**Powered walking exoskeleton for hips and knees**

**Who and why**
- Rehabilitation clinics fit it to people with a spinal cord injury, who then stand up, walk and sit down with it, using two forearm crutches.
- A battery-powered frame worn outside both legs, with driven hips and knees.
- 100 a year.

**The wearer**
- 160 to 190 cm tall, up to 100 kg, no strength or feeling in the legs.
- A clinician sets it to the wearer's size. The wearer gets in and out from a chair by hand, without tools.

**What it must do**
- Walk on level ground at up to 0.6 m/s.
- Sit on a chair without arms: hips and knees to 90°. Hips 20° back in walking.
- Keep the toes off the floor in the swing. The clinician limits the shin's lean over the foot, anywhere from 0 to 10°.
- Two hours of walking on a charge, at a mean draw of 120 W.

**Limits**
- 26 kg complete, with shoes and crutches.
- 700 mm wide at most without crutches, for narrow doors.
- At most 100 mm behind the wearer's back.

**Loads**
- 1,220 N on one foot, 125 mm ahead of the ankle.
- 500 N forward from each shin.

**Safety and surroundings**
- On a fault or loss of power, a loaded knee sinks at no more than 15°/s.
- Sweat and light rain.
- IEC 80601-2-78.

**Must fit**
- Ordinary laced trainers, size 44: 270 mm long inside, 92 mm wide at the ball.
- The clinics' chargers: 29.4 V, 3 A, plug 5.5 x 2.5, for a 25.9 V battery.

**Maker**
- A medium-sized device builder with machining, sheet metal, welding and assembly, and outside suppliers for castings, forgings, plastics, rubber, printing, springs, electronics, textiles and finishing.

---

**What the legs ask of a joint**

Standing up is the hardest moment. About 100 kg of wearer and frame lies above the knees. With the trunk leaned well forward I take its centre as 220 mm behind them: 980 N x 0.22 m / 2 = 108 N m a knee, for a second or two. In the swing, a hip lifts some 25 kg of leg and frame, centred 0.35 m down, to 35°: 25 x 9.81 x 0.35 x sin 35° = 49 N m. So a drive that suits both needs about 110 N m at its peak, and far less on average.

Thigh and shank are each close to 0.245 of body height, so 160 to 190 cm means about 390 to 466 mm for both.

**Where the motors go**

A 40 mm brushed motor gives 0.18 N m steadily and 0.6 N m for seconds. Through 300:1 at 68% efficiency that is 37 N m rated and 122 N m peak, at 7,000 / 300 rpm = 140°/s. It suits hip and knee alike, so I build one drive unit four times.

The obvious layout puts motor and gearhead on the joint's axis. Gearhead, motor and encoder are 78.5 + 71 + 12 = 161.5 mm long. Starting from the hip plates' outer faces, 197 mm from the middle, the frame would be 717 mm wide before it had covers. That fails the door. I lay the motor along the limb instead and turn the corner with a bevel pair of 14 and 42 teeth. The housing is then 68 mm thick.

The bevel pair also spares the gearhead. It gives 3:1, so the 100:1 planetary stage sees 122 / 3 = 41 N m plus the bevel's losses. Directly on the joint it would need the whole 122.

Each unit rides on the limb below its joint, and its hub is bolted to the link above with six M6. The hub runs in two thin bearings, 40 x 52 x 7, 37 mm apart. Two taper roller bearings hold the pinion, because its mesh must stay put under load. A hardened 6 mm pin in an arc notch limits travel. At peak torque it carries 122 / 0.0385 = 3.2 kN, or 112 MPa in shear. The notches give the hip 104° of flexion and 34° of extension, and the knee 112° and 2°.

**Metal, and the clinician's screws**

At 100 sets a year, chassis, gear cases, links and brackets are milled from 7075 plate. No casting tool pays back on so many different shapes, and the bearing seats need machining anyway. The hub is 42CrMo4, with its journal and seal land ground in one holding.

The limbs slide: 40 x 14 mm bars in milled channels, each held by two M6. The bars' holes stand 10 mm apart, and a second pair in the guide, 15 mm along, halves the step to 5 mm. The thigh covers 370 to 485 mm and the shank 366 to 491, with 70 mm of bar still in the guide at full length. The shank bar is 6061, since it is cranked 8 mm in toward the shoe.

The pelvic band is an 8 mm strip of 6061, laser-cut and bent to a U of 40 mm inside radius. Four plies are clamped at each hip: hip plate, upright, band and side plate. A slanted grid of holes moves the band back by one or two steps of 19 mm.

**Knees that must not fall forward**

A paralysed knee buckles forward, so a pad has to stand in front of the shin, yet the leg must get in from a chair. A fixed pad would make the wearer thread the foot through. Mine sits on a gate that swings 90° and is locked by a T-handled ball lock pin. The shin's 500 N acts 74 mm from the pivot and the pin 25 mm from it, so the pin carries 500 x 74 / 25 = 1.5 kN; it is rated at 16. A quadrant on the gate covers the pin's hole until the gate is shut, so the pin can't go in early.

**The ankle and the shoe**

A driven ankle would add about 1.75 kg of motor and gears to each foot, where mass costs most. A rigid one couldn't give the clinician any lean. I use a sprung hinge. Its coil spring gives about 3.8 N/mm x 18 mm = 68 N at a lever of 28 mm: 1.9 N m to lift the toe. An M10 screw in front sets the shin's lean from 0 to 15°. It takes 1,220 x 0.125 = 153 N m, or 5.6 kN at 27 mm.

A sandal under the shoe would need its own grip and its own straps. A plate inside lets the wearer's laces do the holding. It is 248 mm long and 75 mm wide, cut from 10 mm 7075. At its front screw the load stands 53 mm ahead: 65 N m on a net section of about 740 mm³ gives 88 MPa. A folded 6 mm stirrup of hardened 42CrMo4 carries the plate and passes out round the ankle bone.

**The pack and the wires**

The main battery holds 25.9 x 12 = 311 Wh; a small reserve takes over if it fails. Stacked, the two would need 39 + 39 mm, 6 mm of wall, and 18 mm of band and pad: 102 mm behind the back. Side by side, above the power board, they fit a pack 66 mm deep, and the total is 84. The pack's shells are sintered nylon; at 100 a year that saves two large moulds. The drive covers are different: all four come from one mould, 400 shells a year, and are notched afterwards.

Each leg has two outside cable loops, from pack to thigh and from thigh to shank, because the angle sensor's magnet occupies the joint's axis. They carry power, a CAN pair and an enable line, and lift out of their notches with the plugs on. The drives hold a leg to 20 A, or 518 W. Hip and knee together at peak torque and full speed would take 2 x 122 x 2.44 / 0.68 = 876 W at the motors' shafts alone, so they can't have both. When enable drops, transistors short each winding and the motor brakes itself. A holding brake would leave the wearer locked half-way down.

**Putting it together**

Each drive is built on its chassis: seal, bearing and hub, then wheel, cap, gear case, pinion and motor. Shims set mesh and preload. Pelvic frame and pack come first, then the hip drives, thigh links, knee drives and shank bars. Cables are clipped in before covers and lid close, and straps go on last. For service, with the straps out of the way, six M3 free a cover and six M6, from the wearer's side, free a hub from its link.

**Against the brief**

The further sizes of pelvic band, foot plate and stirrup called for below aren't in the model. The knee cable's change interval and the buyer's answer on weight hold up its release.

- Wearer's height: met for the legs' lengths, by the ranges above, but missed for small feet. The foot plate suits size 44 only; a smaller cut, and a stirrup to go with it, are still to be worked out from smaller shoes.
- 100 kg wearer: missed for broad hips, and otherwise to be tested. 122 N m lifts the weight from up to 249 mm behind the knees, against the 220 that I assume, so it depends on how far the wearer leans forward. The motors' heating over a day is open too. The pelvis has no width setting: with 366 mm between the hip plates, broad hips won't fit. The band must therefore come in wider sizes, still to be worked out from wearers' hips; 700 - 623 mm leaves 77 for that, if the knee loops stand out no further in walking or on a shorter thigh. A wider band also sets the feet further apart, so walking is to be tested with it.
- 0.6 m/s: to be tested. A 0.45 m step takes 0.75 s, and 40° of knee flexion and back takes 0.57 s at 140°/s. Top speed allows little more flexion than that.
- Joint travel and ankle setting: met. The hips' 104° and 34° stand against 90° and 20°, the knees' 112° against 90°, and the lean's 0 to 15° against 0 to 10°.
- Toe clearance: to be tested on wearers.
- Two hours: met with a new battery, 311 against 240 Wh. Cells of 2.6 Ah would hold 269, and about a tenth of ageing would use up what that has to spare. With cells of 3.0 Ah, 249 Wh are left after a fifth is lost. That is only 4% over, so the run time is to be tested with aged cells.
- 26 kg: missed. I estimate about 30 kg. The four drives' motors, gears and bearings alone are 7.7 kg. Smaller drives couldn't raise the wearer, and I see no cheap 4 kg elsewhere: can the buyer accept about 30?
- Width: 534 mm over the housings and about 623 over the knee loops when seated, so met there. The loops in walking, and on the shortest thigh, where the same cable bulges more, are to be tested.
- Behind the back: met, 84 mm of the 100 allowed.
- 500 N at the shin: to be tested. The lock pin carries a tenth of its rating and the gate's root has 78 MPa in bending, but I haven't worked out the bracket, whose floors are only 3.8 and 4.4 mm thick.
- 1,220 N on the foot: to be tested. A single such load would leave even a 5 mm stirrup about 30% below its yield, but in daily walking I estimate 460 MPa at the root of its tongue, against a fatigue limit near 520, and the screw holes of an 8 mm plate would be as close. So the stirrup is 6 mm thick, in a 6.4 mm slot of the ankle fork, and the plate 10: that brings the tongue to 460 / 1.2² = 319 MPa or less and takes over a third off the stress at the plate's holes, but adds weight.
- Sinking: estimated at 12°/s, to be tested.
- Getting in: laces, buckles and lock pins need no tools; whether wearers manage it alone is to be tested.
- Charger: met. The socket is 5.5 x 2.5, for 30 V and 5 A, and seven cells in series are full at the charger's 29.4 V.
- Shoes: the plate fits size 44 in length and width, 248 mm in 270 and 75 in 92. With 13 mm of plate and liner under the foot, and a 6 mm stirrup that must sink into the footbed and spread the upper, room for the foot itself is to be tested.
- Sweat and rain: lip seals and O-rings; to be tested.
- IEC 80601-2-78: to be tested.

Two more weak spots are my own choices. The knee cable bends tighter than its makers like, so it is a service part. A flexing test must set when it is changed, since a core that breaks in mid-step lets the leg sink. The hub bearings won't carry a whole wearer hung from one knee; the wearer's own legs must take the weight to the floor.

design.py (build123d, millimetres) builds the pieces and their assembly, and ends with product, the parts list, where each made piece names the folder of its shop programs. Its other words: bodies: what moves as one, the first standing still; joins: how the copies of a body hold; joints: a tree, each at 0 in the pose drawn; stops: copies that meet at the end of a range; couples: gears, screws, belts and cables; followers: pushed along until they touch; springs: their two ends; order: each copy with the way it comes from, and how far; show: about six seconds of the product at work; carries: the load of its use; yearly: how many are made in a year; spec: the ratings, loads, sizes and flows of such a product; drives: what moves each axis; tools: tool points with their payload; balances: it walks, flies, swims or balances; harnesses: wires and cables with their ends, holds and runs, cut to length; tolerances: datums, sizes and fits that matter, by piece. Part 1 of 4:

FILE: design.py
"""Powered hip-knee walking exoskeleton, seated. x points forward, y to the wearer's left."""
from collections import namedtuple
from functools import cache
from math import acos, asin, atan, cos, degrees, hypot, pi, radians, sin, sqrt, tan

from build123d import *


# ---------------------------------------------------------------- skeleton
HIP_Z = 500
THIGH, SHANK = 420, 396  # as set: 370 to 485 and 366 to 491, in steps of 5
HIP_FLEXED, KNEE_FLEXED = 90, 94
HIP_TRAVEL, KNEE_TRAVEL = (-34, 104), (-2, 112)  # extension, flexion
TOE_UP, TOE_DOWN = 15, 25  # the fitter sets the toe-up stop anywhere from 0 to 15
LEAN = KNEE_FLEXED - HIP_FLEXED
ANKLE_X, ANKLE_Z = THIGH - SHANK * sin(radians(LEAN)), HIP_Z - SHANK * cos(radians(LEAN))
PELVIS_Y = 197  # outer face of a hip plate
HUB_PROUD = 1  # a hub's flange stands this far out of its drive
SIDES = (-1, 1)  # right, left
BAR_W, BAR_T, BAR_PLAY = 40, 14, 0.3  # sliding bars, and their play in a channel
GUIDE_DEPTH, PASS_DEPTH = BAR_T + BAR_PLAY, BAR_T + 2 * BAR_PLAY  # a bar is screwed to its guide's floor, and passes clear under bridge and bracket

# ---------------------------------------------------------------- holes
PITCH = {3: 0.5, 4: 0.7, 5: 0.8, 6: 1, 8: 1.25, 10: 1.5, 12: 1.75}
CLEAR = {3: 3.4, 4: 4.5, 5: 5.5, 6: 6.6, 8: 9}  # ISO 273, medium
SINK = 2.24  # head of an ISO 10642 screw, in diameters
POINT = 0.5 / tan(radians(70))  # a drill's point, in diameters
LEAD_IN, EDGE_BREAK = 0.5, 0.3
PRESS, BEARING_FIT = 0.03, 0.012  # interference of pins and of bearing rings
DOWEL_PLAY = 0.03  # a pair of dowels is pressed into one piece and slips into the other
# kind: "drill", "tap", "ream" or "sunk"; the face's normal points out of the metal; well: a counterbore's width and depth
Holes = namedtuple("Holes", "kind d depth face points blind well", defaults=(False, None))


def top(z):
    return Plane.XY.offset(z)


def under(z):
    return Plane((0, 0, z), (1, 0, 0), (0, 0, -1))


def paired(*points):
    return tuple((x, s * y) for x, y in points for s in SIDES)


def on_circle(d, count, first=0):
    return tuple(polar(d / 2, first + 360 * k / count) for k in range(count))


def polar(r, angle):
    return r * cos(radians(angle)), r * sin(radians(angle))


def seats(holes, lift=0):
    """Where the heads of the screws in these holes bear."""
    return [holes.face.location * Pos(x, y, lift - (holes.well[1] if holes.well else 0)) for x, y in holes.points]


# ---------------------------------------------------------------- drive unit: x along the limb from the axis, z outward
HEAD_R, END_HALF, END_X, END_CORNER = 49, 35, 272, 4.5
COVER_H, COVER_SKIRT, COVER_WALL = 68, 33, 2.2
COVER_FILLET = 1.2  # inside, where the sides meet the outer face
CROWN_HEAD, CROWN_END, CROWN_X = 10, 17, 8  # the bulging sides draw in by this much up to the flat outer face
COVER_SCREWS = paired((77, 38.2), (150, 34.5), (261, 28.5))
BOSS_D, BOSS_CORED, INSERT_D, INSERT_HOLE = 7.4, 56, 4, 6
DRAFT = tan(radians(0.75))
CHASSIS_T, CHASSIS_INSET = 7, 2.6
CORD_D, CORD_GROOVE, CORD_Z = 2, (1.2, 2.6), 4.2  # the cover's O-ring in the chassis' edge: depth and width of its groove
SPIGOT_D, SPIGOT_TOP = 87, 15
BEARING = (40, 52, 7)  # 6808-2RS
BEARING_Z = (8, 45)
JOURNAL_D, FLANGE_ROOM = BEARING[0] + BEARING_FIT, (62, 5.6)  # journal k5, both seats H7
POCKET_FLOOR = 3.5
LIP_D, SHOULDER_D = 48.5, 44
SEAL = (60, 68, 4)
FLANGE_TOP, PILOT_D, PILOT_H, PILOT_RECESS, BOLT_CIRCLE = 5, 25, 4, 4.5, 48
STACK_TOP = BEARING_Z[1] + BEARING[2]
HUB_TOP, HUB_BORE, HUB_FLOOR = STACK_TOP - 0.3, 24, 3  # the hub ends short, so that its cap clamps bearings and wheel
FLOAT_SHIM, END_FLOAT = (47, 51.9, 0.5), 0.04  # picked to leave the outer rings this float
CASE_LIP = STACK_TOP + FLOAT_SHIM[2] + END_FLOAT
HUB_KEY, HUB_KEY_Z, HUB_KEY_DEPTH = (12, 8, 28), 30, 5  # two of DIN 6885 A: 85 MPa on the flanks at peak torque
CAP_T, CAP_SPIGOT, CAP_CIRCLE, MAGNET = 3, 3, 31, (6, 3)
SHIM_T = 1  # one on each side of the wheel; a thinner and a thicker one of the same sum set the backlash
STOP_R, STOP_D, STOP_L, STOP_OUT = 38.5, 6, 18, 6
MODULE, WHEEL_TEETH, PINION_TEETH, FACE_W, SHIFT, BACKLASH = 2, 42, 14, 13, 0.35, 0.16  # bevel pair
BEVEL_RATIO = WHEEL_TEETH / PINION_TEETH
MOTOR_Z = 36  # height of the motor's axis and of both cones' apex
WHEEL_BACK, WHEEL_TOP, WHEEL_BOSS = SPIGOT_TOP + SHIM_T, BEARING_Z[1] - SHIM_T, 54
# Two taper roller bearings 32904, back to back: the front one takes 6.8 kN at peak torque and bears 17
PINION_BEARING, CUP_W, CONE_X = (20, 37, 12), 9, 44
CUP_RING = (34, 36.9, 2)  # picked to size: the first sets the pinion's depth of mesh, the third lets the motor plate nip the cups
CONE_SHIM = (20.1, 28, 0.5)  # DIN 988, picked so that the circlip holds the cones at 0.02 of preload
PINION_SEAT_X = CONE_X + PINION_BEARING[2] - CUP_W - CUP_RING[2]
CONES_END = CONE_X + 2 * PINION_BEARING[2] + CUP_RING[2]
CIRCLIP = (19, 1.2, 2.6, 4, 3.6, 2)  # DIN 471: groove, thickness, width, lug, gap, plier hole
CASE_END = PINION_SEAT_X + 2 * CUP_W + 3 * CUP_RING[2]
CASE_R, CASE_SHELF, CASE_TOP, TOWER_R, TAIL_HALF = 46, 33, 58, 35, 32
WHEEL_ROOM_TOP, BOSS_ROOM, BOSS_ROOM_TOP, THROAT_D, THROAT_X = 30, 63, 44.6, 34, 28
PLATE_T, PLATE_H = 8, 50
GEARHEAD, MOTOR, ENCODER = (52, 78.5), (40, 71), (28, 12)  # diameter, length
GEARHEAD_PILOT, GEARHEAD_CIRCLE, SHAFT_D, SHAFT_L = 32, 45, 14, 26
SPLINES, SPLINE_ROOT, SPLINE_W, SPLINE_L = 6, 11, 3, 23  # ISO 14, 6 x 11 x 14: 55 MPa on the flanks at peak torque
GEARHEAD_X = CASE_END + PLATE_T
MOTOR_END = GEARHEAD_X + GEARHEAD[1] + MOTOR[1]
BOARD_T, BOARD_CORNER = 1.6, 3
DRIVE_BOARD, DRIVE_BOARD_X, DRIVE_BOARD_Z = (84, 66), 201, 10
DRIVE_BOARD_HOLES = paired((-37, 28), (37, 28))
ANGLE_BOARD, ANGLE_BOARD_X, ANGLE_BOARD_HOLES = (80, 28), 6, ((-29.5, 0), (29.5, 0))
JOG_KEYS, JOG_KEY_D, JOG_KEY_Z, JOG_KEY_SUNK = paired((21, 8)), 9, 64.85, 1  # sunk, so that a knock can't press them
REFLECTOR, REFLECTOR_AT = (46, 15, 0.5), (38, -4)
CABLE_D, CLIP_WALL, CLIP_W, CLIP_EAR = 7, 1.5, 10, 10.5
CABLE_Z = CHASSIS_T + CLIP_WALL + CABLE_D / 2
SLEEVE = (CABLE_D, CABLE_D + 2 * CLIP_WALL, 25)  # fills the cover's notch and eases the cable's bend
CLIPS = {"hip": (130, -23, -150), "exit": (249.5, -15, -90), "knee": (88, -34, -90)}  # on the right leg: x, y, heading
SLEEVE_AT, NOTCH_L = {"hip": 28, "exit": 5.5, "knee": 5.5}, 60  # from the clip's middle
RAIL_Y, GUIDE_W, GUIDE_H, GUIDE_L, GUIDE_X = 25, 60, 19, 90, 211
GUIDE_SCREWS = paired((-37, RAIL_Y), (0, RAIL_Y), (37, RAIL_Y))
LOCK_X, LOCK_HALF_STEP, LOCK_PITCH = (-18, 12), 15, 10  # the second pair of holes halves the bar's step
BRIDGE_X, BRIDGE_L = 106, 50
BRACKET_SCREWS = paired((78, RAIL_Y), (BRIDGE_X, RAIL_Y))
CASE_SCREWS, CASE_DOWEL = paired((36, 37), (56, 36)), ((54, 0),)
PLATE_SCREWS, PLATE_DOWELS = paired((-16, 26), (16, 26)), paired((0, 26))
CASE_END_FACE = Plane((CASE_END, 0, MOTOR_Z), (0, 0, -1), (1, 0, 0))
CLIP_SCREWS = paired(*((x - CLIP_EAR * sin(radians(a)), y + CLIP_EAR * cos(radians(a))) for x, y, a in CLIPS.values()))
BOARD_BOSSES = tuple((DRIVE_BOARD_X + x, y) for x, y in DRIVE_BOARD_HOLES)

CHASSIS_HOLES = dict(
    case=Holes("sunk", 5, CHASSIS_T, under(0), CASE_SCREWS),
    cover=Holes("sunk", 3, CHASSIS_T, under(0), COVER_SCREWS),
    stop=Holes("ream", STOP_D - PRESS, STOP_L - STOP_OUT, under(0), ((STOP_R, 0),), True),
    dowel=Holes("ream", 4 - PRESS, CHASSIS_T, top(CHASSIS_T), CASE_DOWEL),
    rails=Holes("tap", 5, CHASSIS_T, top(CHASSIS_T), BRACKET_SCREWS + tuple((GUIDE_X + x, y) for x, y in GUIDE_SCREWS)),
    clips=Holes("tap", 4, CHASSIS_T, top(CHASSIS_T), CLIP_SCREWS),
    board=Holes("tap", 3, DRIVE_BOARD_Z, top(DRIVE_BOARD_Z), BOARD_BOSSES))
CASE_HOLES = dict(
    chassis=Holes("tap", 5, 10, under(CHASSIS_T), CASE_SCREWS, True),
    dowel=Holes("ream", 4, 5, under(CHASSIS_T), CASE_DOWEL, True),
    board=Holes("tap", 3, 6, top(CASE_TOP), ANGLE_BOARD_HOLES, True),
    plate=Holes("tap", 4, 9, CASE_END_FACE, PLATE_SCREWS, True),
    plate_dowels=Holes("ream", 4 - PRESS, 6, CASE_END_FACE, PLATE_DOWELS, True))
MOTOR_PLATE_HOLES = dict(
    gearhead=Holes("sunk", 5, PLATE_T, under(0), on_circle(GEARHEAD_CIRCLE, 4, 45)),
    case=Holes("drill", CLEAR[4], PLATE_T, under(0), PLATE_SCREWS),
    dowels=Holes("ream", 4 + DOWEL_PLAY, PLATE_T, under(0), PLATE_DOWELS))
HUB_BOLTS, HUB_DOWELS = on_circle(BOLT_CIRCLE, 6), on_circle(BOLT_CIRCLE + 2, 2, 90)
HUB_HOLES = dict(
    bolts=Holes("tap", 6, FLANGE_TOP + HUB_PROUD, under(-HUB_PROUD), HUB_BOLTS),
    dowels=Holes("ream", 6 - PRESS, FLANGE_TOP + HUB_PROUD, under(-HUB_PROUD), HUB_DOWELS),
    cap=Holes("tap", 3, 6, top(HUB_TOP), on_circle(CAP_CIRCLE, 3, 60), True))
CAP_HOLES = dict(hub=Holes("sunk", 3, CAP_T, top(CAP_T), on_circle(CAP_CIRCLE, 3, 60)))
GUIDE_HOLES = dict(
    chassis=Holes("drill", CLEAR[5], GUIDE_H, under(-GUIDE_H), GUIDE_SCREWS),
    lock=Holes("sunk", 6, GUIDE_H - BAR_T, under(-GUIDE_H), tuple((x + step, 0) for step in (0, LOCK_HALF_STEP) for x in LOCK_X)))
KEY_HOLES = dict(keys=Holes("drill", JOG_KEY_D + 0.5, COVER_WALL, top(COVER_H), JOG_KEYS))
BRIDGE_HOLES = dict(chassis=Holes("drill", CLEAR[5], GUIDE_H, top(0), paired((0, RAIL_Y))))

# ---------------------------------------------------------------- links: origin on the hub's face, x toward the limb below when it is straight
LINK_HEAD_R, NOTCH_R, NOTCH_DEPTH = 41, 35, 5.5
LINK_L, LINK_LOCKS = 299, range(-6, 10)
LOWER_STRAP_X, STRAP_SHIFT = 319, 30  # on a thigh under 400, the strap moves to the holes nearer the knee
HEAD_HOLES = dict(
    bolts=Holes("drill", CLEAR[6], BAR_T, under(-BAR_T), HUB_BOLTS, well=(11, 6)),
    dowels=Holes("ream", 6 + DOWEL_PLAY, BAR_T, top(0), HUB_DOWELS))
LINK_HOLES = dict(
    HEAD_HOLES,
    lock=Holes("tap", 6, BAR_T, top(0), tuple((GUIDE_X + LOCK_X[0] + k * LOCK_PITCH - THIGH, 0) for k in LINK_LOCKS)),
    strap=Holes("tap", 5, BAR_T, top(0), tuple((LOWER_STRAP_X + shift - THIGH + s * RAIL_Y, 0) for shift in (0, STRAP_SHIFT) for s in SIDES)))
SHANK_BAR_X, SHANK_LOCKS = (91, 372), range(-9, 8)
JOG, JOG_X, JOG_ANGLE, JOG_R = 8, 286, 14, 35  # the shank bar is cranked in toward the shoe
JOG_RUN = (JOG - 2 * JOG_R * (1 - cos(radians(JOG_ANGLE)))) / sin(radians(JOG_ANGLE))
JOG_END = JOG_X + 2 * JOG_R * sin(radians(JOG_ANGLE)) + JOG_RUN * cos(radians(JOG_ANGLE))
FORK_SCREWS = (36, 56)  # above the ankle's axis
SHANK_BAR_HOLES = dict(
    lock=Holes("tap", 6, BAR_T, top(0), tuple((GUIDE_X + LOCK_X[0] + k * LOCK_PITCH, 0) for k in SHANK_LOCKS)),
    fork=Holes("tap", 8, BAR_T, top(-JOG), tuple((SHANK - h, 0) for h in FORK_SCREWS)))

# ---------------------------------------------------------------- knee bracket, in the right knee drive's frame (y forward)
GATE_X, GATE_Y, GATE_Z, GATE_H, GATE_R, GATE_T = 110, 94, -11, 18, 7, 12
LOCK_GRIP, LOCK_TIP, LOCK_OUT = 30, 7, 39  # ball lock pin 6 x 30
LUG_X, LUG_Y = tuple(GATE_X + s * (LOCK_GRIP - 0.5) / 2 for s in SIDES), 106
GATE_L, GATE_LOCK, GATE_PIN_D, GATE_OPEN, GATE_PLAY = 104, 25, 6, 90, 0.2
GATE_TAIL, GATE_QUADRANT = 38, GATE_LOCK + 2  # the quadrant blanks the lock pin's hole until the gate is shut
GATE_FLOOR = GATE_Z + GATE_R + GATE_PLAY
LOCK_HANDLE, LOCK_HANDLE_Z = (10, 40), 20
PAD_AT, PAD_SCREWS = 74, (50, 90)  # from the gate's pivot
PAD_W, PAD_H, PAD_D, PAD_HOLLOW, PAD_DROP, PAD_CORNER, WELT = 128, 114, 52, 8, 26, 40, 1.2
PAD_PLATE, SHIN_R, CALF_DROP = (70, 76, 6), 90, 10
BRACKET_HOLES = dict(
    chassis=Holes("drill", CLEAR[5], GUIDE_H, under(-GUIDE_H), BRACKET_SCREWS),
    pins=Holes("ream", GATE_PIN_D, LUG_X[1] - LUG_X[0], Plane((LUG_X[0], GATE_Y, GATE_Z), (0, 1, 0), (-1, 0, 0)), ((0, 0), (-GATE_LOCK, 0))))
GATE_HOLES = dict(
    pivot=Holes("drill", GATE_PIN_D + 0.1, GATE_H, top(GATE_H / 2), ((0, 0),)),
    lock=Holes("drill", GATE_PIN_D + 0.3, GATE_H, top(GATE_H / 2), ((0, -GATE_LOCK),)),
    pad=Holes("drill", CLEAR[5], GATE_T, Plane((0, GATE_R, 0), (1, 0, 0), (0, 1, 0)), tuple((x, 0) for x in PAD_SCREWS), well=(11, 2)))
PAD_PLATE_HOLES = dict(
    gate=Holes("tap", 5, PAD_PLATE[2], top(PAD_PLATE[2]), tuple((x - PAD_AT, PAD_DROP) for x in PAD_SCREWS)),
    strap=Holes("tap", 5, PAD_PLATE[2], top(PAD_PLATE[2]), tuple((s * RAIL_Y, -CALF_DROP) for s in SIDES)))

# ---------------------------------------------------------------- ankle and foot: x forward, y up from the ankle's axis
# A double-action joint in line with the shank bar: the rear channel's spring lifts the toe, the front channel's screw stops the shin.
# Foot plate, stirrup and stop carry wearer and frame on the ball of one foot.
STANCE_N, FOOT_BALL_X = 1220, 125
FORK_W, FORK_T, FORK_NOSE, FORK_SLOT, FORK_ROOF = 72, 20, 14, 6.4, 14
FORK_H, FORK_TANG, FORK_BOSS, FORK_SOCKET = 76, 65, 38, 18.5  # tops of spring channel, tang and stop channel; foot of the bar's socket
ANKLE_PIN_D, BUSH, PIN_WELL = 8, (10, 5.5, 15, 1), (16, 2.2)  # bush: outside, length, flange and its thickness; the well sinks the pin's head
CHANNEL_X, BALL_D = 28, 10
SPRING = dict(wire=1.5, outer=9.8, active_coils=23, free_length=78, fitted_length=60)  # lifts the toe with 2 N m
PRELOAD_SCREW, STOP_SCREW = (12, 10), (10, 25)
STIRRUP_T, STIRRUP_W, STIRRUP_EYE, STIRRUP_R, HORN_L = 6, 60, 10, 10, 37
CRANK_TOP, CRANK_ANGLE, HEEL_HALF = -20, 35, 34  # the stirrup is cranked from the heel's side out round the ankle bone
TONGUE_X, TONGUE_OUTER, TONGUE_ROOT_R = 84, 8, 15  # its tongue runs forward under the arch, and leaves the fold in a wide curve
FOLD_FRONT = 55  # inside the shoe its front edge flares forward to here, so that the fold backs the tongue
NECK_L, NECK_R = 5, 8  # the edges run straight so far beyond the crank, then curve out to the horns and the flare
REAR_HORN = (FORK_ROOF - HORN_L * sin(radians(TOE_DOWN))) / cos(radians(TOE_DOWN))
LOBE_R, LOBE_AT = 15, (27, -10)  # the front horn is crowned, and meets the stop screw's flat at any setting
STOP_TIP = LOBE_AT[0] * sin(radians(TOE_UP)) + LOBE_AT[1] * cos(radians(TOE_UP)) + LOBE_R
BALL_H = (REAR_HORN + BALL_D / 2 - CHANNEL_X * sin(radians(LEAN))) / cos(radians(LEAN))
SPRING_SEAT = BALL_H + sqrt((BALL_D / 2) ** 2 - (SPRING["outer"] / 2 - SPRING["wire"]) ** 2)
SPRING_TOP = SPRING_SEAT + SPRING["fitted_length"]
ANKLE_Y = PELVIS_Y + 2 * (HUB_PROUD - BAR_PLAY) - JOG - BAR_T + FORK_T / 2
FOOT_Y, SOLE_H, FOOT_PLATE_T, LINER_T = 133, 22, 10, 3  # the fork's flush inner face lies 43 from the foot's middle
FOOT_SCREWS = (*((-10, s * 12) for s in SIDES), (72, 0))  # clear of the arch, where plate and tongue bend most
FOOT_OUTLINE = ((-72, HEEL_HALF - STIRRUP_R, 22), (FOLD_FRONT + 5, HEEL_HALF - STIRRUP_R, 30), (FOOT_BALL_X, 40, 50), (176, 20, 18))  # x, half width, corner radius
SPRING_MOUTH, STOP_MOUTH = (Plane((x, h, 0), (1, 0, 0), (0, 1, 0)) for x, h in ((-CHANNEL_X, FORK_H), (CHANNEL_X, FORK_BOSS)))
SPRING_BORE, SPRING_DEPTH, SPRING_THREAD = 10.2, 88, 18
FORK_HOLES = [dict(
    bushes=Holes("ream", BUSH[0], FORK_T, inner, ((0, 0),), well=PIN_WELL),
    bar=Holes("drill", CLEAR[8], FORK_T - BAR_T, inner.offset(-BAR_T), tuple((0, s * h) for h in FORK_SCREWS)),
    stop=Holes("tap", STOP_SCREW[0], FORK_BOSS - 3, STOP_MOUTH, ((0, 0),), True)) for s, inner in zip(SIDES, (under(-FORK_T / 2), top(FORK_T / 2)))]
FOOT_PLATE_HOLES = dict(stirrup=Holes("sunk", 6, FOOT_PLATE_T, top(FOOT_PLATE_T), FOOT_SCREWS))
# a sneaker's outlines from below upward: z, heel, toe, half widths at heel and ball, and how far the stirrup spreads its outer side; both lasts alike
SOLE_ROWS = ((0, -85, 199, 41, 50, 0), (10, -88, 202, 43, 52, 0), (20, -88, 202, 44, 53, 0), (31, -87, 201, 44, 53, 0))
UPPER_ROWS = ((31, -86, 199, 43, 52, 1), (46, -87, 194, 44, 52, 1), (58, -86, 170, 45, 49, 3), (68, -84, 136, 44, 46, 10), (83, -81, 112, 43, 41, 14),
              (100, -78, 90, 42, 35, 8), (116, -78, 72, 41, 30, 0))
SHOE_ROOM_ROWS = ((25, -79, 191, 37, 46, 3), (42, -79, 185, 38, 46, 3), (53, -79, 162, 38, 43, 4), (64, -77, 128, 38, 40, 10), (81, -74, 105, 37, 36, 17),
                  (100, -71, 83, 36, 30, 8), (118, -71, 64, 36, 25, 0))
MUDGUARD, EYESTAY, SEAM = ((-95, 72), (-40, 52), (40, 44), (120, 50), (205, 53)), (118, 64), 1.2  # seams of the upper
FLEX_GROOVES = ((78, 0), (122, 0))

# ---------------------------------------------------------------- pelvis: x forward, y up from the hip's axis
SIDE_PLATE, SIDE_PLATE_AT, SIDE_PLATE_LEAN = (62, 88, 8), (-12, 110), 12
UPRIGHT_T, UPRIGHT_TOP, UPRIGHT_SLOT = 6, 286, (217, 44, 8)
UPRIGHT_CAP, UPRIGHT_CAP_WALL, CHEST_H = (46, 50, 16), 4, 262
CAP_SOCKET = (BAR_W + 0.5, UPRIGHT_T + 0.8)  # clears the thickest plate, so that the chest anchor seats on its spacer
GRID_PITCH = (19, 21)  # the band goes back by one or two columns, and with the uprights up by a row: its pad lies 92, 111 or 130 behind the hip's axis
BAND_T, BAND_H, BAND_R, BAND_BACK, BAND_FRONT = 8, 80, 40, -110, 43
BAND_Y = PELVIS_Y + UPRIGHT_T
HOLDER, STRAP_T, STRAP_W = (70, 22, 4), 5, 84
HOLDER_SCREWS = dict(strap=Holes("sunk", 5, HOLDER[2], top(HOLDER[2]), tuple((s * RAIL_Y, 0) for s in SIDES)))
CUFF_PAD = (76, 56, 5)  # lies between a holder and the wearer
WEBBING_W, WEBBING_T = 38, 3
STRAP_SPACER, STRAP_HOLE = (5.3, 10, 3), 10.5  # a holder seats on its spacers and squeezes the padded strap
CHEST_WASHER, CHEST_SPACER = (5.3, 15, 1), (5.3, 10, (UPRIGHT_CAP[2] - UPRIGHT_T) / 2)  # ISO 7093; the spacer passes the cap and bears on the upright
ANCHOR_T, ANCHOR_X, ANCHOR_BAR, ANCHOR_SLOT, EYE_R = 3, 41, 6, (5, WEBBING_W + 3), 3.2  # a chest strap's sewn eye goes round the anchor's bar
BELT_H, BELT_FRONT, BELT_W, BELT_SIDE, HIP_PLATE_TOP = 135, 60, 120, 58, 168
TILT_BOX, TILT_H, TILT_BOARD, TILT_SCREWS = (44, 36, 15), 174, (38, 30), ((-13, -10), (13, 10))
TILT_SPACER, TILT_CABLE_D, TILT_CABLE_AT = 3, 4, (6, 7)


def leaning(u, v):
    """A point of the side plate's slanted grid."""
    return SIDE_PLATE_AT[0] + u + v * tan(radians(SIDE_PLATE_LEAN)), SIDE_PLATE_AT[1] + v


BAND_GRID = tuple(leaning(GRID_PITCH[0] * (column - 1), GRID_PITCH[1] * (row - 1.5)) for column in range(4) for row in range(4))
GRID = BAND_GRID[:12]
GRID_USED = GRID[:4] + (GRID[8], GRID[11])  # where the six screws stand at this setting
SIDE_PLATE_HOLES = dict(grid=Holes("drill", CLEAR[6], SIDE_PLATE[2], top(SIDE_PLATE[2]), GRID, well=(12, 3)))
HIP_PLATE_HOLES = dict(
    HEAD_HOLES,
    band=Holes("tap", 6, BAR_T, top(0), tuple((-h, x) for x, h in GRID)),
    belt=Holes("tap", 5, BAR_T, top(0), tuple((s * RAIL_Y - BELT_H, SIDE_PLATE_AT[0]) for s in SIDES)))
UPRIGHT_HOLES = dict(
    chest=Holes("tap", 5, UPRIGHT_T, top(UPRIGHT_T), ((0, CHEST_H),)),
    tilt=Holes("tap", 3, UPRIGHT_T, top(UPRIGHT_T), tuple((x, TILT_H + y) for x, y in TILT_SCREWS)))

# ---------------------------------------------------------------- pack: x to the wearer's right, y up from the hip's axis, z backward
PACK_OUTLINE = ((104, 2), (148, 128), (148, 253), (112, 253), (92, 262))
PACK_D, PACK_SEAM, PACK_WALL, PACK_EDGE = 66, 36, 3, 7
PACK_LIP, LIP_PLAY = (1.2, 5), 0.6  # the base's lip reaches under the lid and sheds water
BAY, BAY_AT = (10, 58, 40), (201, 35)  # recess for the main switch and the charging socket
BAY_X = PACK_OUTLINE[1][0] - BAY[0]
SWITCH_AT, CHARGE_AT = (220, 25), (186, 25)
SOUND_AT, MEMBRANE = (203, 25), (17, 12, 0.3)
SOUND_HOLES = tuple((SOUND_AT[0] + y, SOUND_AT[1] + z) for y in (-5, 0, 5) for z in (-2.5, 2.5))  # for the buzzer, behind a watertight membrane
PACK_SCREWS = tuple((s * 96, y) for s in SIDES for y in (88, 132))
PACK_PAD, PACK_PAD_Z = ((80, 78), (128.5, 78), (146, 128), (146, 139), (80, 139)), 8.5  # leads the back pad's load into the screws
LID_BOSS_R = 5
LID_SCREWS = tuple((s * x, y) for s in SIDES for x, y in ((95, 12), (137, 134), (137, 242)))
LID_WELL, LID_SEAT = 6.6, 4  # round and under a screw's head
LID_SLOT, LID_MIDDLE = (4.4, CLEAR[3]), 130  # the slots point to the lid's middle, and take up the two shells' unlike shrinkage
BATTERY, BATTERY_AT, RESERVE, RESERVE_AT = (152, 136, 39), (0, 185), (34, 104, 39), (-103, 192)
CLAMP_SCREWS, CLAMP_BAR = ((-126, 192), (82, 192)), (18, 2)
BATTERY_FOAM, FOAM_SQUEEZED = (190, 18, 3), 2
POWER_BOARD, POWER_BOARD_AT, POWER_BOARD_HOLES = (150, 100), (0, 66), paired((-70, 37), (0, 37), (70, 37))
POWER_BOARD_Y = -8  # the board's middle: a strip under the screws carries the power resistors
COMPUTER_BOARD, COMPUTER_BOARD_AT, COMPUTER_BOARD_HOLES = (44, 96), (111, 188), paired((-17, 43), (17, 43))
PACK_BOARD_Z = 9
BUSH_WALL, BUSH_L, BUSH_FLANGE, PORT_WALL = 2, 14, 1.5, 2.5
LEG_PORTS = [Plane((-s * 123, 46, PACK_SEAM), (0, 1, 0), (-s, 0, 0)) for s in SIDES]  # in the seam: a cable is laid in with its plug on
TILT_PORT = Plane((129, 64, PACK_SEAM), (0, 1, 0), (1, 0, 0))
PORTS = (*((port, CABLE_D) for port in LEG_PORTS), (TILT_PORT, TILT_CABLE_D))

# ---------------------------------------------------------------- nets of each plug, from pin 1
VOLTS, MOTOR_AMPS = 25.9, 6
LEG_BUS = ("+24V", "+24V", "CANH", "CANL", "GND", "GND", "ENABLE")
ANGLE_LEAD = ("+3V3", "GND", "CS", "SCK", "MISO", "MOSI", "JOG_UP", "JOG_DOWN")
ENCODER_LEAD, MOTOR_LEAD, TILT_LEAD = ("+3V3", "GND", "ENC_A", "ENC_B"), ("MOTOR_A", "MOTOR_B"), ("+3V3", "GND", "SDA", "SCL")
BATTERY_LEADS = {"Main": ("GND", "MAIN"), "Reserve": ("GND", "RESERVE")}  # XT60: pin 1, at the chamfered end, is minus
PACK_LINK = ("+3V3", "GND", "CANH", "CANL", "RUN", "CHANGE_OVER", "MAIN_LEVEL", "RESERVE_LEVEL", "MAIN_NTC", "RESERVE_NTC", "HEALTHY", "CHARGE_ON")

# ---------------------------------------------------------------- straps and bands
# A flat seat about the origin, with folds (angle, inner radius, straight after it) ahead of it along x and behind it.
# holes: (leg, along, across, d); leg 0 is the seat, 1 the first ahead, -1 the first behind.
Strap = namedtuple("Strap", "width thick seat ahead behind corner holes", defaults=((),))


def stowed(length, turns, radius, side=1):
    """The length that goes round the wearer, folded back on itself while the strap is open"""
    return tuple((180 * side * (-1) ** k, radius, length) for k in range(turns))


def belt_holes(leg, setback):
    return tuple((leg, BELT_BEND_X - setback - SIDE_PLATE_AT[0], s * RAIL_Y, STRAP_HOLE) for s in SIDES)


ALONG, ACROSS = tuple((0, s * RAIL_Y, 0, STRAP_HOLE) for s in SIDES), tuple((0, 0, s * RAIL_Y, STRAP_HOLE) for s in SIDES)
UNDER_THIGH = ((-90, 10, 140), *stowed(135, 2, STRAP_T))
CALF_SEAT, CALF_R = 155, 14  # a calf strap girds pad, plate and calf, up to 460 round, and is clamped to the plate's front
CALF_SHIFT = CALF_SEAT / 2 + CALF_R - PAD_W / 2
ROUND_CALF = ((-90, CALF_R, 40), (-90, 8, 112), *stowed(102, 3, WEBBING_T))
CALF_HOLES = tuple((0, s * RAIL_Y - CALF_SHIFT, 0, CLEAR[5]) for s in SIDES)
EYE_TURN, EYE_LAP = 186, 58  # an eye is folded back and box-stitched
LAP_STRAP, LAP_DROP, LAP_SEAM = 140, 24, 0.8  # the seam draws the webbing this far into the belt
BAND_BEND_X = BAND_BACK + BAND_T + BAND_R
BAND_FOLD, BELT_R = ((90, BAND_R, BAND_FRONT - BAND_BEND_X),), 40
BELT_BEND_X = BELT_FRONT - STRAP_T - BELT_R
WAIST_FOLD, WAIST_RISE, BELT_SEAT = ((40, BELT_R + STRAP_T, 7),), 34, 2 * (PELVIS_Y - BAR_T - STRAP_T - BELT_R)
BAND = Strap(BAND_H, BAND_T, 2 * (BAND_Y - BAND_R), BAND_FOLD, BAND_FOLD, 4)
BAND_HOLES = dict(
    {side: Holes("drill", CLEAR[6], BAND_T, Plane((s * (BAND_Y + BAND_T), 0, -BAND_BACK), (0, 0, 1), (s, 0, 0)), tuple((x, s * (SIDE_PLATE_AT[1] - h)) for x, h in BAND_GRID))
     for side, s in zip(("right", "left"), SIDES)},
    pack=Holes("tap", 5, BAND_T, top(BAND_T), tuple((x, y - SIDE_PLATE_AT[1]) for x, y in PACK_SCREWS)))
STRAPS = {
    "right_upper_strap": Strap(STRAP_W, STRAP_T, 72, ((90, 12, 52), (58, 30, 112)), UNDER_THIGH, 30, ALONG),
    "left_upper_strap": Strap(STRAP_W, STRAP_T, 72, ((90, 12, 52), (80, 30, 100)), UNDER_THIGH, 30, ALONG),
    "right_lower_strap": Strap(STRAP_W, STRAP_T, 60, ((-70, 20, 25), (-24, 90, 48)), ((-30, 30, 80), *stowed(35, 1, STRAP_T), *stowed(98, 1, STRAP_T, -1)), 34, ACROSS),
    "left_lower_strap": Strap(STRAP_W, STRAP_T, 60, ((150, 18, 76),), ((-90, 10, 130), *stowed(130, 1, STRAP_T)), 34, ACROSS),
    "right_belt_flap": Strap(BELT_W, STRAP_T, BELT_SEAT, ((90, BELT_R, BELT_SIDE),), (), 10, belt_holes(1, 0)),
    "left_belt_flap": Strap(BELT_W, STRAP_T, BELT_SEAT, (), ((90, BELT_R, BELT_SIDE - STRAP_T),), 10, belt_holes(-1, STRAP_T)),
    "lap_strap": Strap(WEBBING_W, WEBBING_T, LAP_STRAP, stowed(70, 4, WEBBING_T, -1), (), 6),
    "waist_strap": Strap(WEBBING_W, WEBBING_T, BELT_SEAT, WAIST_FOLD, stowed(270, 1, WEBBING_T, -1), 6),
    "right_chest_strap": Strap(WEBBING_W, WEBBING_T, 122, ((-160, 16, 90), *stowed(90, 3, WEBBING_T)), ((-EYE_TURN, EYE_R, EYE_LAP),), 8),
    "left_chest_strap": Strap(WEBBING_W, WEBBING_T, 122, ((-165, 8, 90),), ((EYE_TURN, EYE_R, EYE_LAP),), 8),
    "calf_strap": Strap(WEBBING_W, WEBBING_T, CALF_SEAT, (), ROUND_CALF, 6, CALF_HOLES),
    "strap_tail": Strap(WEBBING_W, WEBBING_T, 60, stowed(92, 2, WEBBING_T), (), 6),
    "bay_flap": Strap(38, WEBBING_T, 14, ((14, 20, 56), (-40, 14, 12)), (), 8),
    "back_pad": Strap(128, 15, 110, ((14, 120, 48),), ((14, 120, 48),), 40),
    "band_pad": Strap(BAND_H, 10, 2 * (BAND_Y - BAND_R), (), (), 12),
}
BUCKLE, LADDER_LOCK, BUCKLE_PAD, HOOK_TAPE = (63, 44, 8), (32, 44, 6), (92, 62), (100, 50, 1.5)

# ---------------------------------------------------------------- crutches: z up the shaft from the tip, x along the grip
CRUTCH_L, CRUTCH_BEND, CRUTCH_ARM, CUFF_D, GRIP_L, GRIP_RISE = 865, 18, 215, 98, 125, 12
CRUTCH_OUT = 800  # drawn out of the shoes and clear of the legs


# ================================================================ features that many pieces share
def turned(*profile):
    """A solid of revolution about z from (radius, z) corners."""
    with BuildPart() as body:
        with BuildSketch(Plane.XZ):
            Polygon(*profile, align=None)
        revolve(axis=Axis.Z)
    return body.part


def ring(bore, outside, height, z=0):
    return turned((bore / 2, z), (outside / 2, z), (outside / 2, z + height), (bore / 2, z + height))


def pilot_of(h):
    """The drill that goes first into a hole: its diameter, and how deep its full diameter goes."""
    if h.kind == "tap":
        return round(h.d - PITCH[h.d], 1), h.depth + 3 * PITCH[h.d]
    if h.kind == "ream":
        return round(h.d - 0.2, 1), h.depth + 1
    return CLEAR[h.d] if h.kind == "sunk" else h.d, h.depth


def cut_holes(table):
    """Cuts a table of holes from the part being built."""
    for h in table.values():
        drill, deep = pilot_of(h)
        r = drill / 2 if h.kind == "sunk" else h.d / 2
        mouth = [(r, 0)]
        if h.kind == "sunk":
            mouth = [(SINK * h.d / 2, 0), (r, r - SINK * h.d / 2)]
        if h.kind == "ream":
            mouth = [(r + EDGE_BREAK, 0), (r, -EDGE_BREAK)]
        if h.well:
            mouth = [(h.well[0] / 2, 0), (h.well[0] / 2, -h.well[1]), (r, -h.well[1])]
        floor = [(drill / 2, -h.depth), (drill / 2, -deep), (0, -deep - POINT * drill)] if h.blind else [(0, -h.depth)]
        cutter = turned((0, 0), *mouth, (r, -h.depth), *floor)
        with Locations(*(h.face.location * Pos(x, y) for x, y in h.points)):
            add(cutter, mode=Mode.SUBTRACT)


def rounded(*corners):
    """A polygon of (x, y, corner radius)."""
    turn = sum(a[0] * b[1] - a[1] * b[0] for a, b in zip(corners, corners[1:] + corners[:1]))
    with BuildSketch() as shape:
        Polygon(*(c[:2] for c in corners[::1 if turn > 0 else -1]), align=None)
        for x, y, r in corners:
            if r:
                fillet(shape.vertices().sort_by_distance((x, y, 0))[0], r)
    return shape.sketch


def slab(sketch, z0, z1, mode=Mode.ADD):
    extrude(Pos(0, 0, z0) * sketch, z1 - z0, dir=(0, 0, 1), mode=mode)


def mirrored(part, plane):
    with BuildPart() as other:
        add(part)
        mirror(about=plane, mode=Mode.REPLACE)
    return other.part


def board(size, holes, x=0, y=0):
    with BuildPart() as pcb:
        with BuildSketch():
            with Locations((x, y)):
                RectangleRounded(*size, BOARD_CORNER)
            with Locations(*holes):
                Circle(1.6, mode=Mode.SUBTRACT)
        extrude(amount=BOARD_T)
    return pcb.part


def leg_place(s, leg):
    """Where a straight leg of a Strap starts, with x along it."""
    if leg == 0:
        return Location()
    at, run = Rot(0, 0, 0 if leg > 0 else 180), s.seat / 2
    for angle, radius, length in (s.ahead if leg > 0 else s.behind)[:abs(leg)]:
        centre = Pos(0, 0, radius + s.thick if angle > 0 else -radius)
        at, run = at * Pos(run, 0, 0) * centre * Rot(0, -angle, 0) * centre.inverse(), length
    return at


def strap(s):
    """A band of even thickness, folded as its Strap says."""
    tips = []
    with BuildPart() as band:
        Box(s.seat, s.width, s.thick, align=(Align.CENTER, Align.CENTER, Align.MIN))
        for way, folds in ((1, s.ahead), (-1, s.behind)):
            end = Pos(way * s.seat / 2, 0, 0)
            for k, (angle, radius, length) in enumerate(folds, 1):
                at = leg_place(s, way * k)
                hinge = Plane(at * Pos(0, 0, radius + s.thick if angle > 0 else -radius))
                section = at * Face.make_rect(s.width, s.thick, Plane((0, 0, s.thick / 2), (0, 1, 0), (1, 0, 0)))
                revolve(section, Axis(hinge.origin, hinge.y_dir * (1 if angle > 0 else -1)), abs(angle))
                with Locations(at):
                    Box(length, s.width, s.thick, align=(Align.MIN, Align.CENTER, Align.MIN))
                end = at * Pos(length, 0, 0)
            tips += [(end * Pos(0, side * s.width / 2, s.thick / 2)).position for side in SIDES]
        fillet([min(band.edges(), key=lambda e: (e.center() - tip).length) for tip in tips], s.corner)
        for leg, along, across, d in s.holes:
            with Locations(leg_place(s, leg) * Pos(along, -across if leg < 0 else across, s.thick / 2)):
                Cylinder(d / 2, s.thick, mode=Mode.SUBTRACT)
    return band.part


# ================================================================ drive unit
def housing_outline(inset, crown=0):
    """A round head and straight flanks that taper to the far end; crown runs from 0 at the skirt to 1 at the outer face."""
    r, half, x = HEAD_R - inset - crown * CROWN_HEAD, END_HALF - inset - crown * CROWN_END, END_X - inset - crown * CROWN_X
    touch = polar(r, degrees(atan(half / x) + acos(r / hypot(x, half))))
    with BuildSketch() as outline:
        with BuildLine():
            FilletPolyline((touch[0], -touch[1]), (x, -half), (x, half), touch, radius=END_CORNER - inset)
            ThreePointArc(touch, (-r, 0), (touch[0], -touch[1]))
        make_face()
    return outline.sketch


@cache
def housing_body(inset):
    def level(z):
        return Pos(0, 0, z) * housing_outline(inset + DRAFT * z, (max(z - COVER_SKIRT, 0) / (COVER_H - COVER_SKIRT)) ** 2)

    with BuildPart() as body:
        loft([level(0), level(COVER_SKIRT)])
        loft([level(COVER_SKIRT + k * (COVER_H - inset - COVER_SKIRT) / 4) for k in range(5)])
    return body.part


def clip_place(name, side):
    """A cable clip on the chassis: x along the cable, y toward its screw."""
    x, y, heading = CLIPS[name]
    return Pos(x, y, CHASSIS_T) * Rot(0, 0, heading) if side < 0 else Pos(x, -y, CHASSIS_T) * Rot(0, 0, 180 - heading)


def cable_notch(name):
    """Opens the cover's rim where a cable passes from its clip to the outside."""
    with BuildPart() as notch:
        with BuildSketch(Plane(clip_place(name, -1) * Pos(0, 0, -CHASSIS_T) * Plane.YZ.location)):
            SlotCenterPoint((0, 0), (0, CABLE_Z), SLEEVE[1])
        extrude(amount=NOTCH_L)
    return notch.part


def insert_core(depth):
    """The seat of a heat-set insert, cored on along z."""
    r = INSERT_D / 2
    return turned((0, 0), (r, 0), (r, INSERT_HOLE), (r - DRAFT * (depth - INSERT_HOLE), depth), (0, depth))


@cache
def cover_room():
    """What the mould's core takes from a cover. The screw bosses are joined to the wall"""
    with BuildPart() as hollow:
        add(housing_body(COVER_WALL))
        fillet(hollow.edges().group_by(Axis.Z)[-1], COVER_FILLET)
    with BuildPart() as room:
        add(hollow.part)
        for x, y in COVER_SCREWS:
            for z in (CHASSIS_T, COVER_H):
                with BuildSketch(top(z)):
                    SlotCenterPoint((x, y * 1.2), (x, y), BOSS_D + 2 * DRAFT * (z - CHASSIS_T))
            loft(mode=Mode.SUBTRACT)
        with Locations(*((x, y, CHASSIS_T) for x, y in COVER_SCREWS)):
            add(insert_core(BOSS_CORED - CHASSIS_T))
        add(hollow.part, mode=Mode.INTERSECT)
    return room.part


THIGH_NOTCHES, SHANK_NOTCHES = ("hip", "exit"), ("knee",)


def drive_cover(notches, holes):
    """All four covers come from one mould; notches and key holes are cut afterwards."""
    with BuildPart() as cover:
        add(housing_body(0))
        add(cover_room(), mode=Mode.SUBTRACT)
        add([cable_notch(name) for name in notches], mode=Mode.SUBTRACT)
        cut_holes(holes)
    return cover.part


def make_right_thigh_cover():
    return drive_cover(THIGH_NOTCHES, KEY_HOLES)


def make_right_shank_cover():
    return drive_cover(SHANK_NOTCHES, {})


def make_left_thigh_cover():
    return mirrored(make_right_thigh_cover(), Plane.XZ)


def make_left_shank_cover():
    return mirrored(make_right_shank_cover(), Plane.XZ)


def edge_band(height):
    """What lies between the floor of the O-ring's groove and the cover's wall."""
    with BuildPart() as band:
        with BuildSketch(top(CORD_Z)):
            add(housing_outline(COVER_WALL + DRAFT * CORD_Z))
            add(housing_outline(CHASSIS_INSET + CORD_GROOVE[0]), mode=Mode.SUBTRACT)
        extrude(amount=height / 2, both=True)
    return band.part


def make_drive_chassis(holes=CHASSIS_HOLES):
    seat, seal, room = BEARING[1] / 2, SEAL[1] / 2, FLANGE_ROOM[0] / 2
    with BuildPart() as chassis:
        slab(housing_outline(CHASSIS_INSET), 0, CHASSIS_T)
        spigot = SPIGOT_D / 2 - 0.02
        add(turned((0, 0), (spigot, 0), (spigot, SPIGOT_TOP - LEAD_IN), (spigot - LEAD_IN, SPIGOT_TOP), (0, SPIGOT_TOP)))
        with BuildSketch():
            with Locations(*BOARD_BOSSES):
                Circle(3.5)
        extrude(amount=DRIVE_BOARD_Z)
        with BuildSketch(top(CHASSIS_T)):  # lightening pocket under the gearhead
            with Locations((124, 0)):
                RectangleRounded(104, 32, 9)
        extrude(amount=POCKET_FLOOR - CHASSIS_T, mode=Mode.SUBTRACT)
        add(turned((0, 0), (seal + LEAD_IN, 0), (seal, LEAD_IN), (seal, SEAL[2]), (room, SEAL[2]), (room, FLANGE_ROOM[1]),
                   (LIP_D / 2, FLANGE_ROOM[1]), (LIP_D / 2, BEARING_Z[0]), (seat, BEARING_Z[0]), (seat, SPIGOT_TOP - LEAD_IN),
                   (seat + LEAD_IN, SPIGOT_TOP), (0, SPIGOT_TOP)), mode=Mode.SUBTRACT)
        if holes:
            add(edge_band(CORD_GROOVE[1]), mode=Mode.SUBTRACT)
        cut_holes(holes)
    return chassis.part


def make_gear_case(holes=CASE_HOLES):
    """An upturned cup over the bevel pair, with the seats of the outer hub bearing and of the pinion's bearings"""
    seat, room, pinion = BEARING[1] / 2, SPIGOT_D / 2, PINION_BEARING[1] / 2
    with BuildPart() as case:
        for r, half, z in ((CASE_R, 42.2, CASE_SHELF), (TOWER_R, TAIL_HALF, CASE_TOP)):
            x, y = polar(r, degrees(atan(half / CASE_END) + acos(r / hypot(CASE_END, half))))
            with BuildSketch(top(CHASSIS_T)):
                with BuildLine():
                    Polyline((x, -y), (CASE_END, -half), (CASE_END, half), (x, y))
                    ThreePointArc((x, y), (-r, 0), (x, -y))
                make_face()
            extrude(amount=z - CHASSIS_T)
        add(turned((0, CHASSIS_T), (room + LEAD_IN, CHASSIS_T), (room, CHASSIS_T + LEAD_IN), (room, WHEEL_ROOM_TOP), (BOSS_ROOM / 2, WHEEL_ROOM_TOP),
                   (BOSS_ROOM / 2, BOSS_ROOM_TOP), (seat + LEAD_IN, BOSS_ROOM_TOP), (seat, BOSS_ROOM_TOP + LEAD_IN), (seat, CASE_LIP),
                   (LIP_D / 2, CASE_LIP), (LIP_D / 2, CASE_TOP), (0, CASE_TOP)), mode=Mode.SUBTRACT)
        if holes:
            with Locations(CASE_END_FACE):
                add(turned((0, 0), (pinion + LEAD_IN, 0), (pinion, -LEAD_IN), (pinion, PINION_SEAT_X - CASE_END), (THROAT_D / 2, PINION_SEAT_X - CASE_END),
                           (THROAT_D / 2, THROAT_X - CASE_END), (0, THROAT_X - CASE_END)), mode=Mode.SUBTRACT)
        cut_holes(holes)
    return case.part


def make_motor_plate(holes=MOTOR_PLATE_HOLES):
    r = GEARHEAD_PILOT / 2
    with BuildPart() as plate:
        with BuildSketch():
            RectangleRounded(PLATE_H, 2 * TAIL_HALF, 6)
        extrude(amount=PLATE_T)
        add(turned((0, 0), (r, 0), (r, PLATE_T - LEAD_IN), (r + LEAD_IN, PLATE_T), (0, PLATE_T)), mode=Mode.SUBTRACT)
        cut_holes(holes)
    return plate.part


HUB_PROFILE = ((PILOT_D / 2 - 0.01 - LEAD_IN, -HUB_PROUD - PILOT_H), (PILOT_D / 2 - 0.01, LEAD_IN - HUB_PROUD - PILOT_H), (PILOT_D / 2 - 0.01, -HUB_PROUD),
               (SEAL[0] / 2, -HUB_PROUD), (SEAL[0] / 2, FLANGE_TOP - 1), (SEAL[0] / 2 - LEAD_IN, FLANGE_TOP), (SHOULDER_D / 2 - 0.5, FLANGE_TOP),
               (SHOULDER_D / 2 - 0.5, BEARING_Z[0]), (JOURNAL_D / 2, BEARING_Z[0]), (JOURNAL_D / 2, HUB_TOP - LEAD_IN), (JOURNAL_D / 2 - LEAD_IN, HUB_TOP))
KEY_SEATS = [Plane((s * (BEARING[0] / 2 - HUB_KEY_DEPTH), 0, HUB_KEY_Z), (0, 0, 1), (s, 0, 0)) for s in SIDES]


def make_output_hub():
    with BuildPart() as hub:
        add(turned((0, HUB_PROFILE[0][1]), *HUB_PROFILE, (HUB_BORE / 2, HUB_TOP), (HUB_BORE / 2, HUB_FLOOR), (0, HUB_FLOOR - POINT * HUB_BORE)))
        with BuildSketch(*KEY_SEATS):
            SlotOverall(HUB_KEY[2], HUB_KEY[0])
        extrude(amount=HUB_KEY[1], mode=Mode.SUBTRACT)
        cut_holes(HUB_HOLES)
    return hub.part

CAP_PROFILE = ((HUB_BORE / 2 - 0.03 - LEAD_IN, -CAP_SPIGOT), (HUB_BORE / 2 - 0.03, LEAD_IN - CAP_SPIGOT), (HUB_BORE / 2 - 0.03, 0), (SHOULDER_D / 2, 0), (SHOULDER_D / 2, CAP_T))


def make_hub_cap():
    """Clamps bearings and wheel on the hub, and carries the angle sensor's magnet"""
    with BuildPart() as cap:
        add(turned((0, -CAP_SPIGOT), *CAP_PROFILE, (MAGNET[0] / 2, CAP_T), (MAGNET[0] / 2, CAP_T - MAGNET[1]), (0, CAP_T - MAGNET[1])))
        cut_holes(CAP_HOLES)
    return cap.part


def make_wheel_shim():
    return ring(BEARING[0] + 0.3, SHOULDER_D, SHIM_T)


def saddle(length, depth, holes):
    """A channel that straddles a sliding bar on a chassis."""
    with BuildPart() as part:
        with BuildSketch():
            RectangleRounded(length, GUIDE_W, 4)
        extrude(amount=-GUIDE_H)
        Box(length, BAR_W + BAR_PLAY, 2 * depth, mode=Mode.SUBTRACT)
        cut_holes(holes)
    return part.part


def make_bar_guide(holes=GUIDE_HOLES):
    return saddle(GUIDE_L, GUIDE_DEPTH, holes)


def make_strap_bridge(holes=BRIDGE_HOLES):
    return saddle(BRIDGE_L, PASS_DEPTH, holes)


def make_drive_board():
    return board(DRIVE_BOARD, DRIVE_BOARD_HOLES)


def make_hip_angle_board():
    return board(ANGLE_BOARD, ANGLE_BOARD_HOLES, ANGLE_BOARD_X)


def make_knee_angle_board():
    """The hip's board without the jog keys."""
    return make_hip_angle_board()


# ================================================================ links
def cut_link_head(travel):
    """The pilot bore and the stop pin's arc notch in the right-hand link being built."""
    r, past = PILOT_D / 2, degrees(asin(STOP_D / 2 / STOP_R))
    add(turned((0, 0), (r + LEAD_IN, 0), (r, -LEAD_IN), (r, -PILOT_RECESS), (0, -PILOT_RECESS)), mode=Mode.SUBTRACT)
    cut = Face.make_rect(20, NOTCH_DEPTH, Plane((NOTCH_R + 10, 0, -NOTCH_DEPTH / 2), (1, 0, 0), (0, 1, 0)))
    revolve(cut.rotate(Axis.Z, -travel[1] - past), Axis.Z, travel[1] - travel[0] + 2 * past, mode=Mode.SUBTRACT)


def make_right_thigh_link(holes=LINK_HOLES):
    with BuildPart() as link:
        with BuildSketch() as outline:
            Circle(LINK_HEAD_R)
            Rectangle(LINK_L, BAR_W, align=(Align.MAX, Align.CENTER))
            fillet(outline.vertices().filter_by_position(Axis.X, -LINK_HEAD_R, 0), 20)
            fillet(outline.vertices().group_by(Axis.X)[0], 4)
        extrude(amount=-BAR_T)
        cut_link_head(KNEE_TRAVEL)
        cut_holes(holes)
    return link.part


def make_left_thigh_link(holes=LINK_HOLES):
    return mirrored(make_right_thigh_link(holes), Plane.XZ)


def make_shank_bar():
    with BuildPart() as bar:
        with BuildLine():
            run = Line((SHANK_BAR_X[0], 0, -BAR_T / 2), (JOG_X, 0, -BAR_T / 2))
            for angle, length in ((JOG_ANGLE, JOG_RUN), (-JOG_ANGLE, SHANK_BAR_X[1] - JOG_END)):
                chord = (run % 1).rotate(Axis.Y, angle / 2) * 2 * JOG_R * sin(radians(JOG_ANGLE / 2))
                bend = TangentArc(run @ 1, run @ 1 + chord, tangent=run % 1)
                run = Line(bend @ 1, bend @ 1 + (bend % 1) * length)
        with BuildSketch(Plane((SHANK_BAR_X[0], 0, -BAR_T / 2), (0, 1, 0), (1, 0, 0))):
            Rectangle(BAR_W, BAR_T)
        sweep()
        cut_holes(SHANK_BAR_HOLES)
    return bar.part


# ================================================================ knee bracket
def make_right_knee_bracket(holes=BRACKET_HOLES):
    """The upper rear corner is cut back, to leave a finger 25 of room under the thigh link at full flexion."""
    half = GUIDE_W / 2
    with BuildPart() as bracket:
        slab(rounded((52, 4, 6), (68, -half, 6), (LUG_X[1], -half, 6), (LUG_X[1], LUG_Y, 2), (LUG_X[0], LUG_Y, 2), (LUG_X[0], 38, 9), (52, 27, 5)), -GUIDE_H, 0)
        Box(2 * LUG_X[1], BAR_W + BAR_PLAY, 2 * PASS_DEPTH, mode=Mode.SUBTRACT)
        with BuildSketch(top(-GUIDE_H)):  # the gate's pocket, whose floor stops it shut and open
            with Locations((GATE_X, GATE_Y)):
                RectangleRounded(GATE_H + GATE_PLAY, 2 * (GATE_TAIL + 7), 5.5)
        extrude(amount=GUIDE_H + GATE_FLOOR, mode=Mode.SUBTRACT)
        with BuildSketch():  # the quadrant's window
            with Locations((GATE_X, GATE_Y - GATE_QUADRANT / 2)):
                RectangleRounded(GATE_H + GATE_PLAY, GATE_QUADRANT + 8, 3.5)
        extrude(amount=GATE_FLOOR, mode=Mode.SUBTRACT)
        cut_holes(holes)
    return bracket.part


def make_left_knee_bracket(holes=BRACKET_HOLES):
    return mirrored(make_right_knee_bracket(holes), Plane.XZ)


def make_knee_gate(holes=GATE_HOLES):
    """x runs across the shin from the pivot, y forward."""
    r, back = GATE_R, GATE_R - GATE_T
    with BuildPart() as gate:
        with BuildSketch() as outline:
            Circle(GATE_QUADRANT)
            Rectangle(GATE_TAIL, GATE_TAIL, align=Align.MAX, mode=Mode.INTERSECT)
            add(rounded((-r, r, r), (-r, -GATE_TAIL, 2), (r, -GATE_TAIL, 4), (r, back, 6), (GATE_L, back, 3), (GATE_L, r, 5)))
            for corner, radius in (((-r, 0), 3.2), ((-r, -GATE_QUADRANT), 3.2), ((-GATE_QUADRANT, 0), 1)):
                fillet(outline.vertices().sort_by_distance((*corner, 0))[0], radius)
        extrude(amount=GATE_H / 2, both=True)
        cut_holes(holes)
    return gate.part
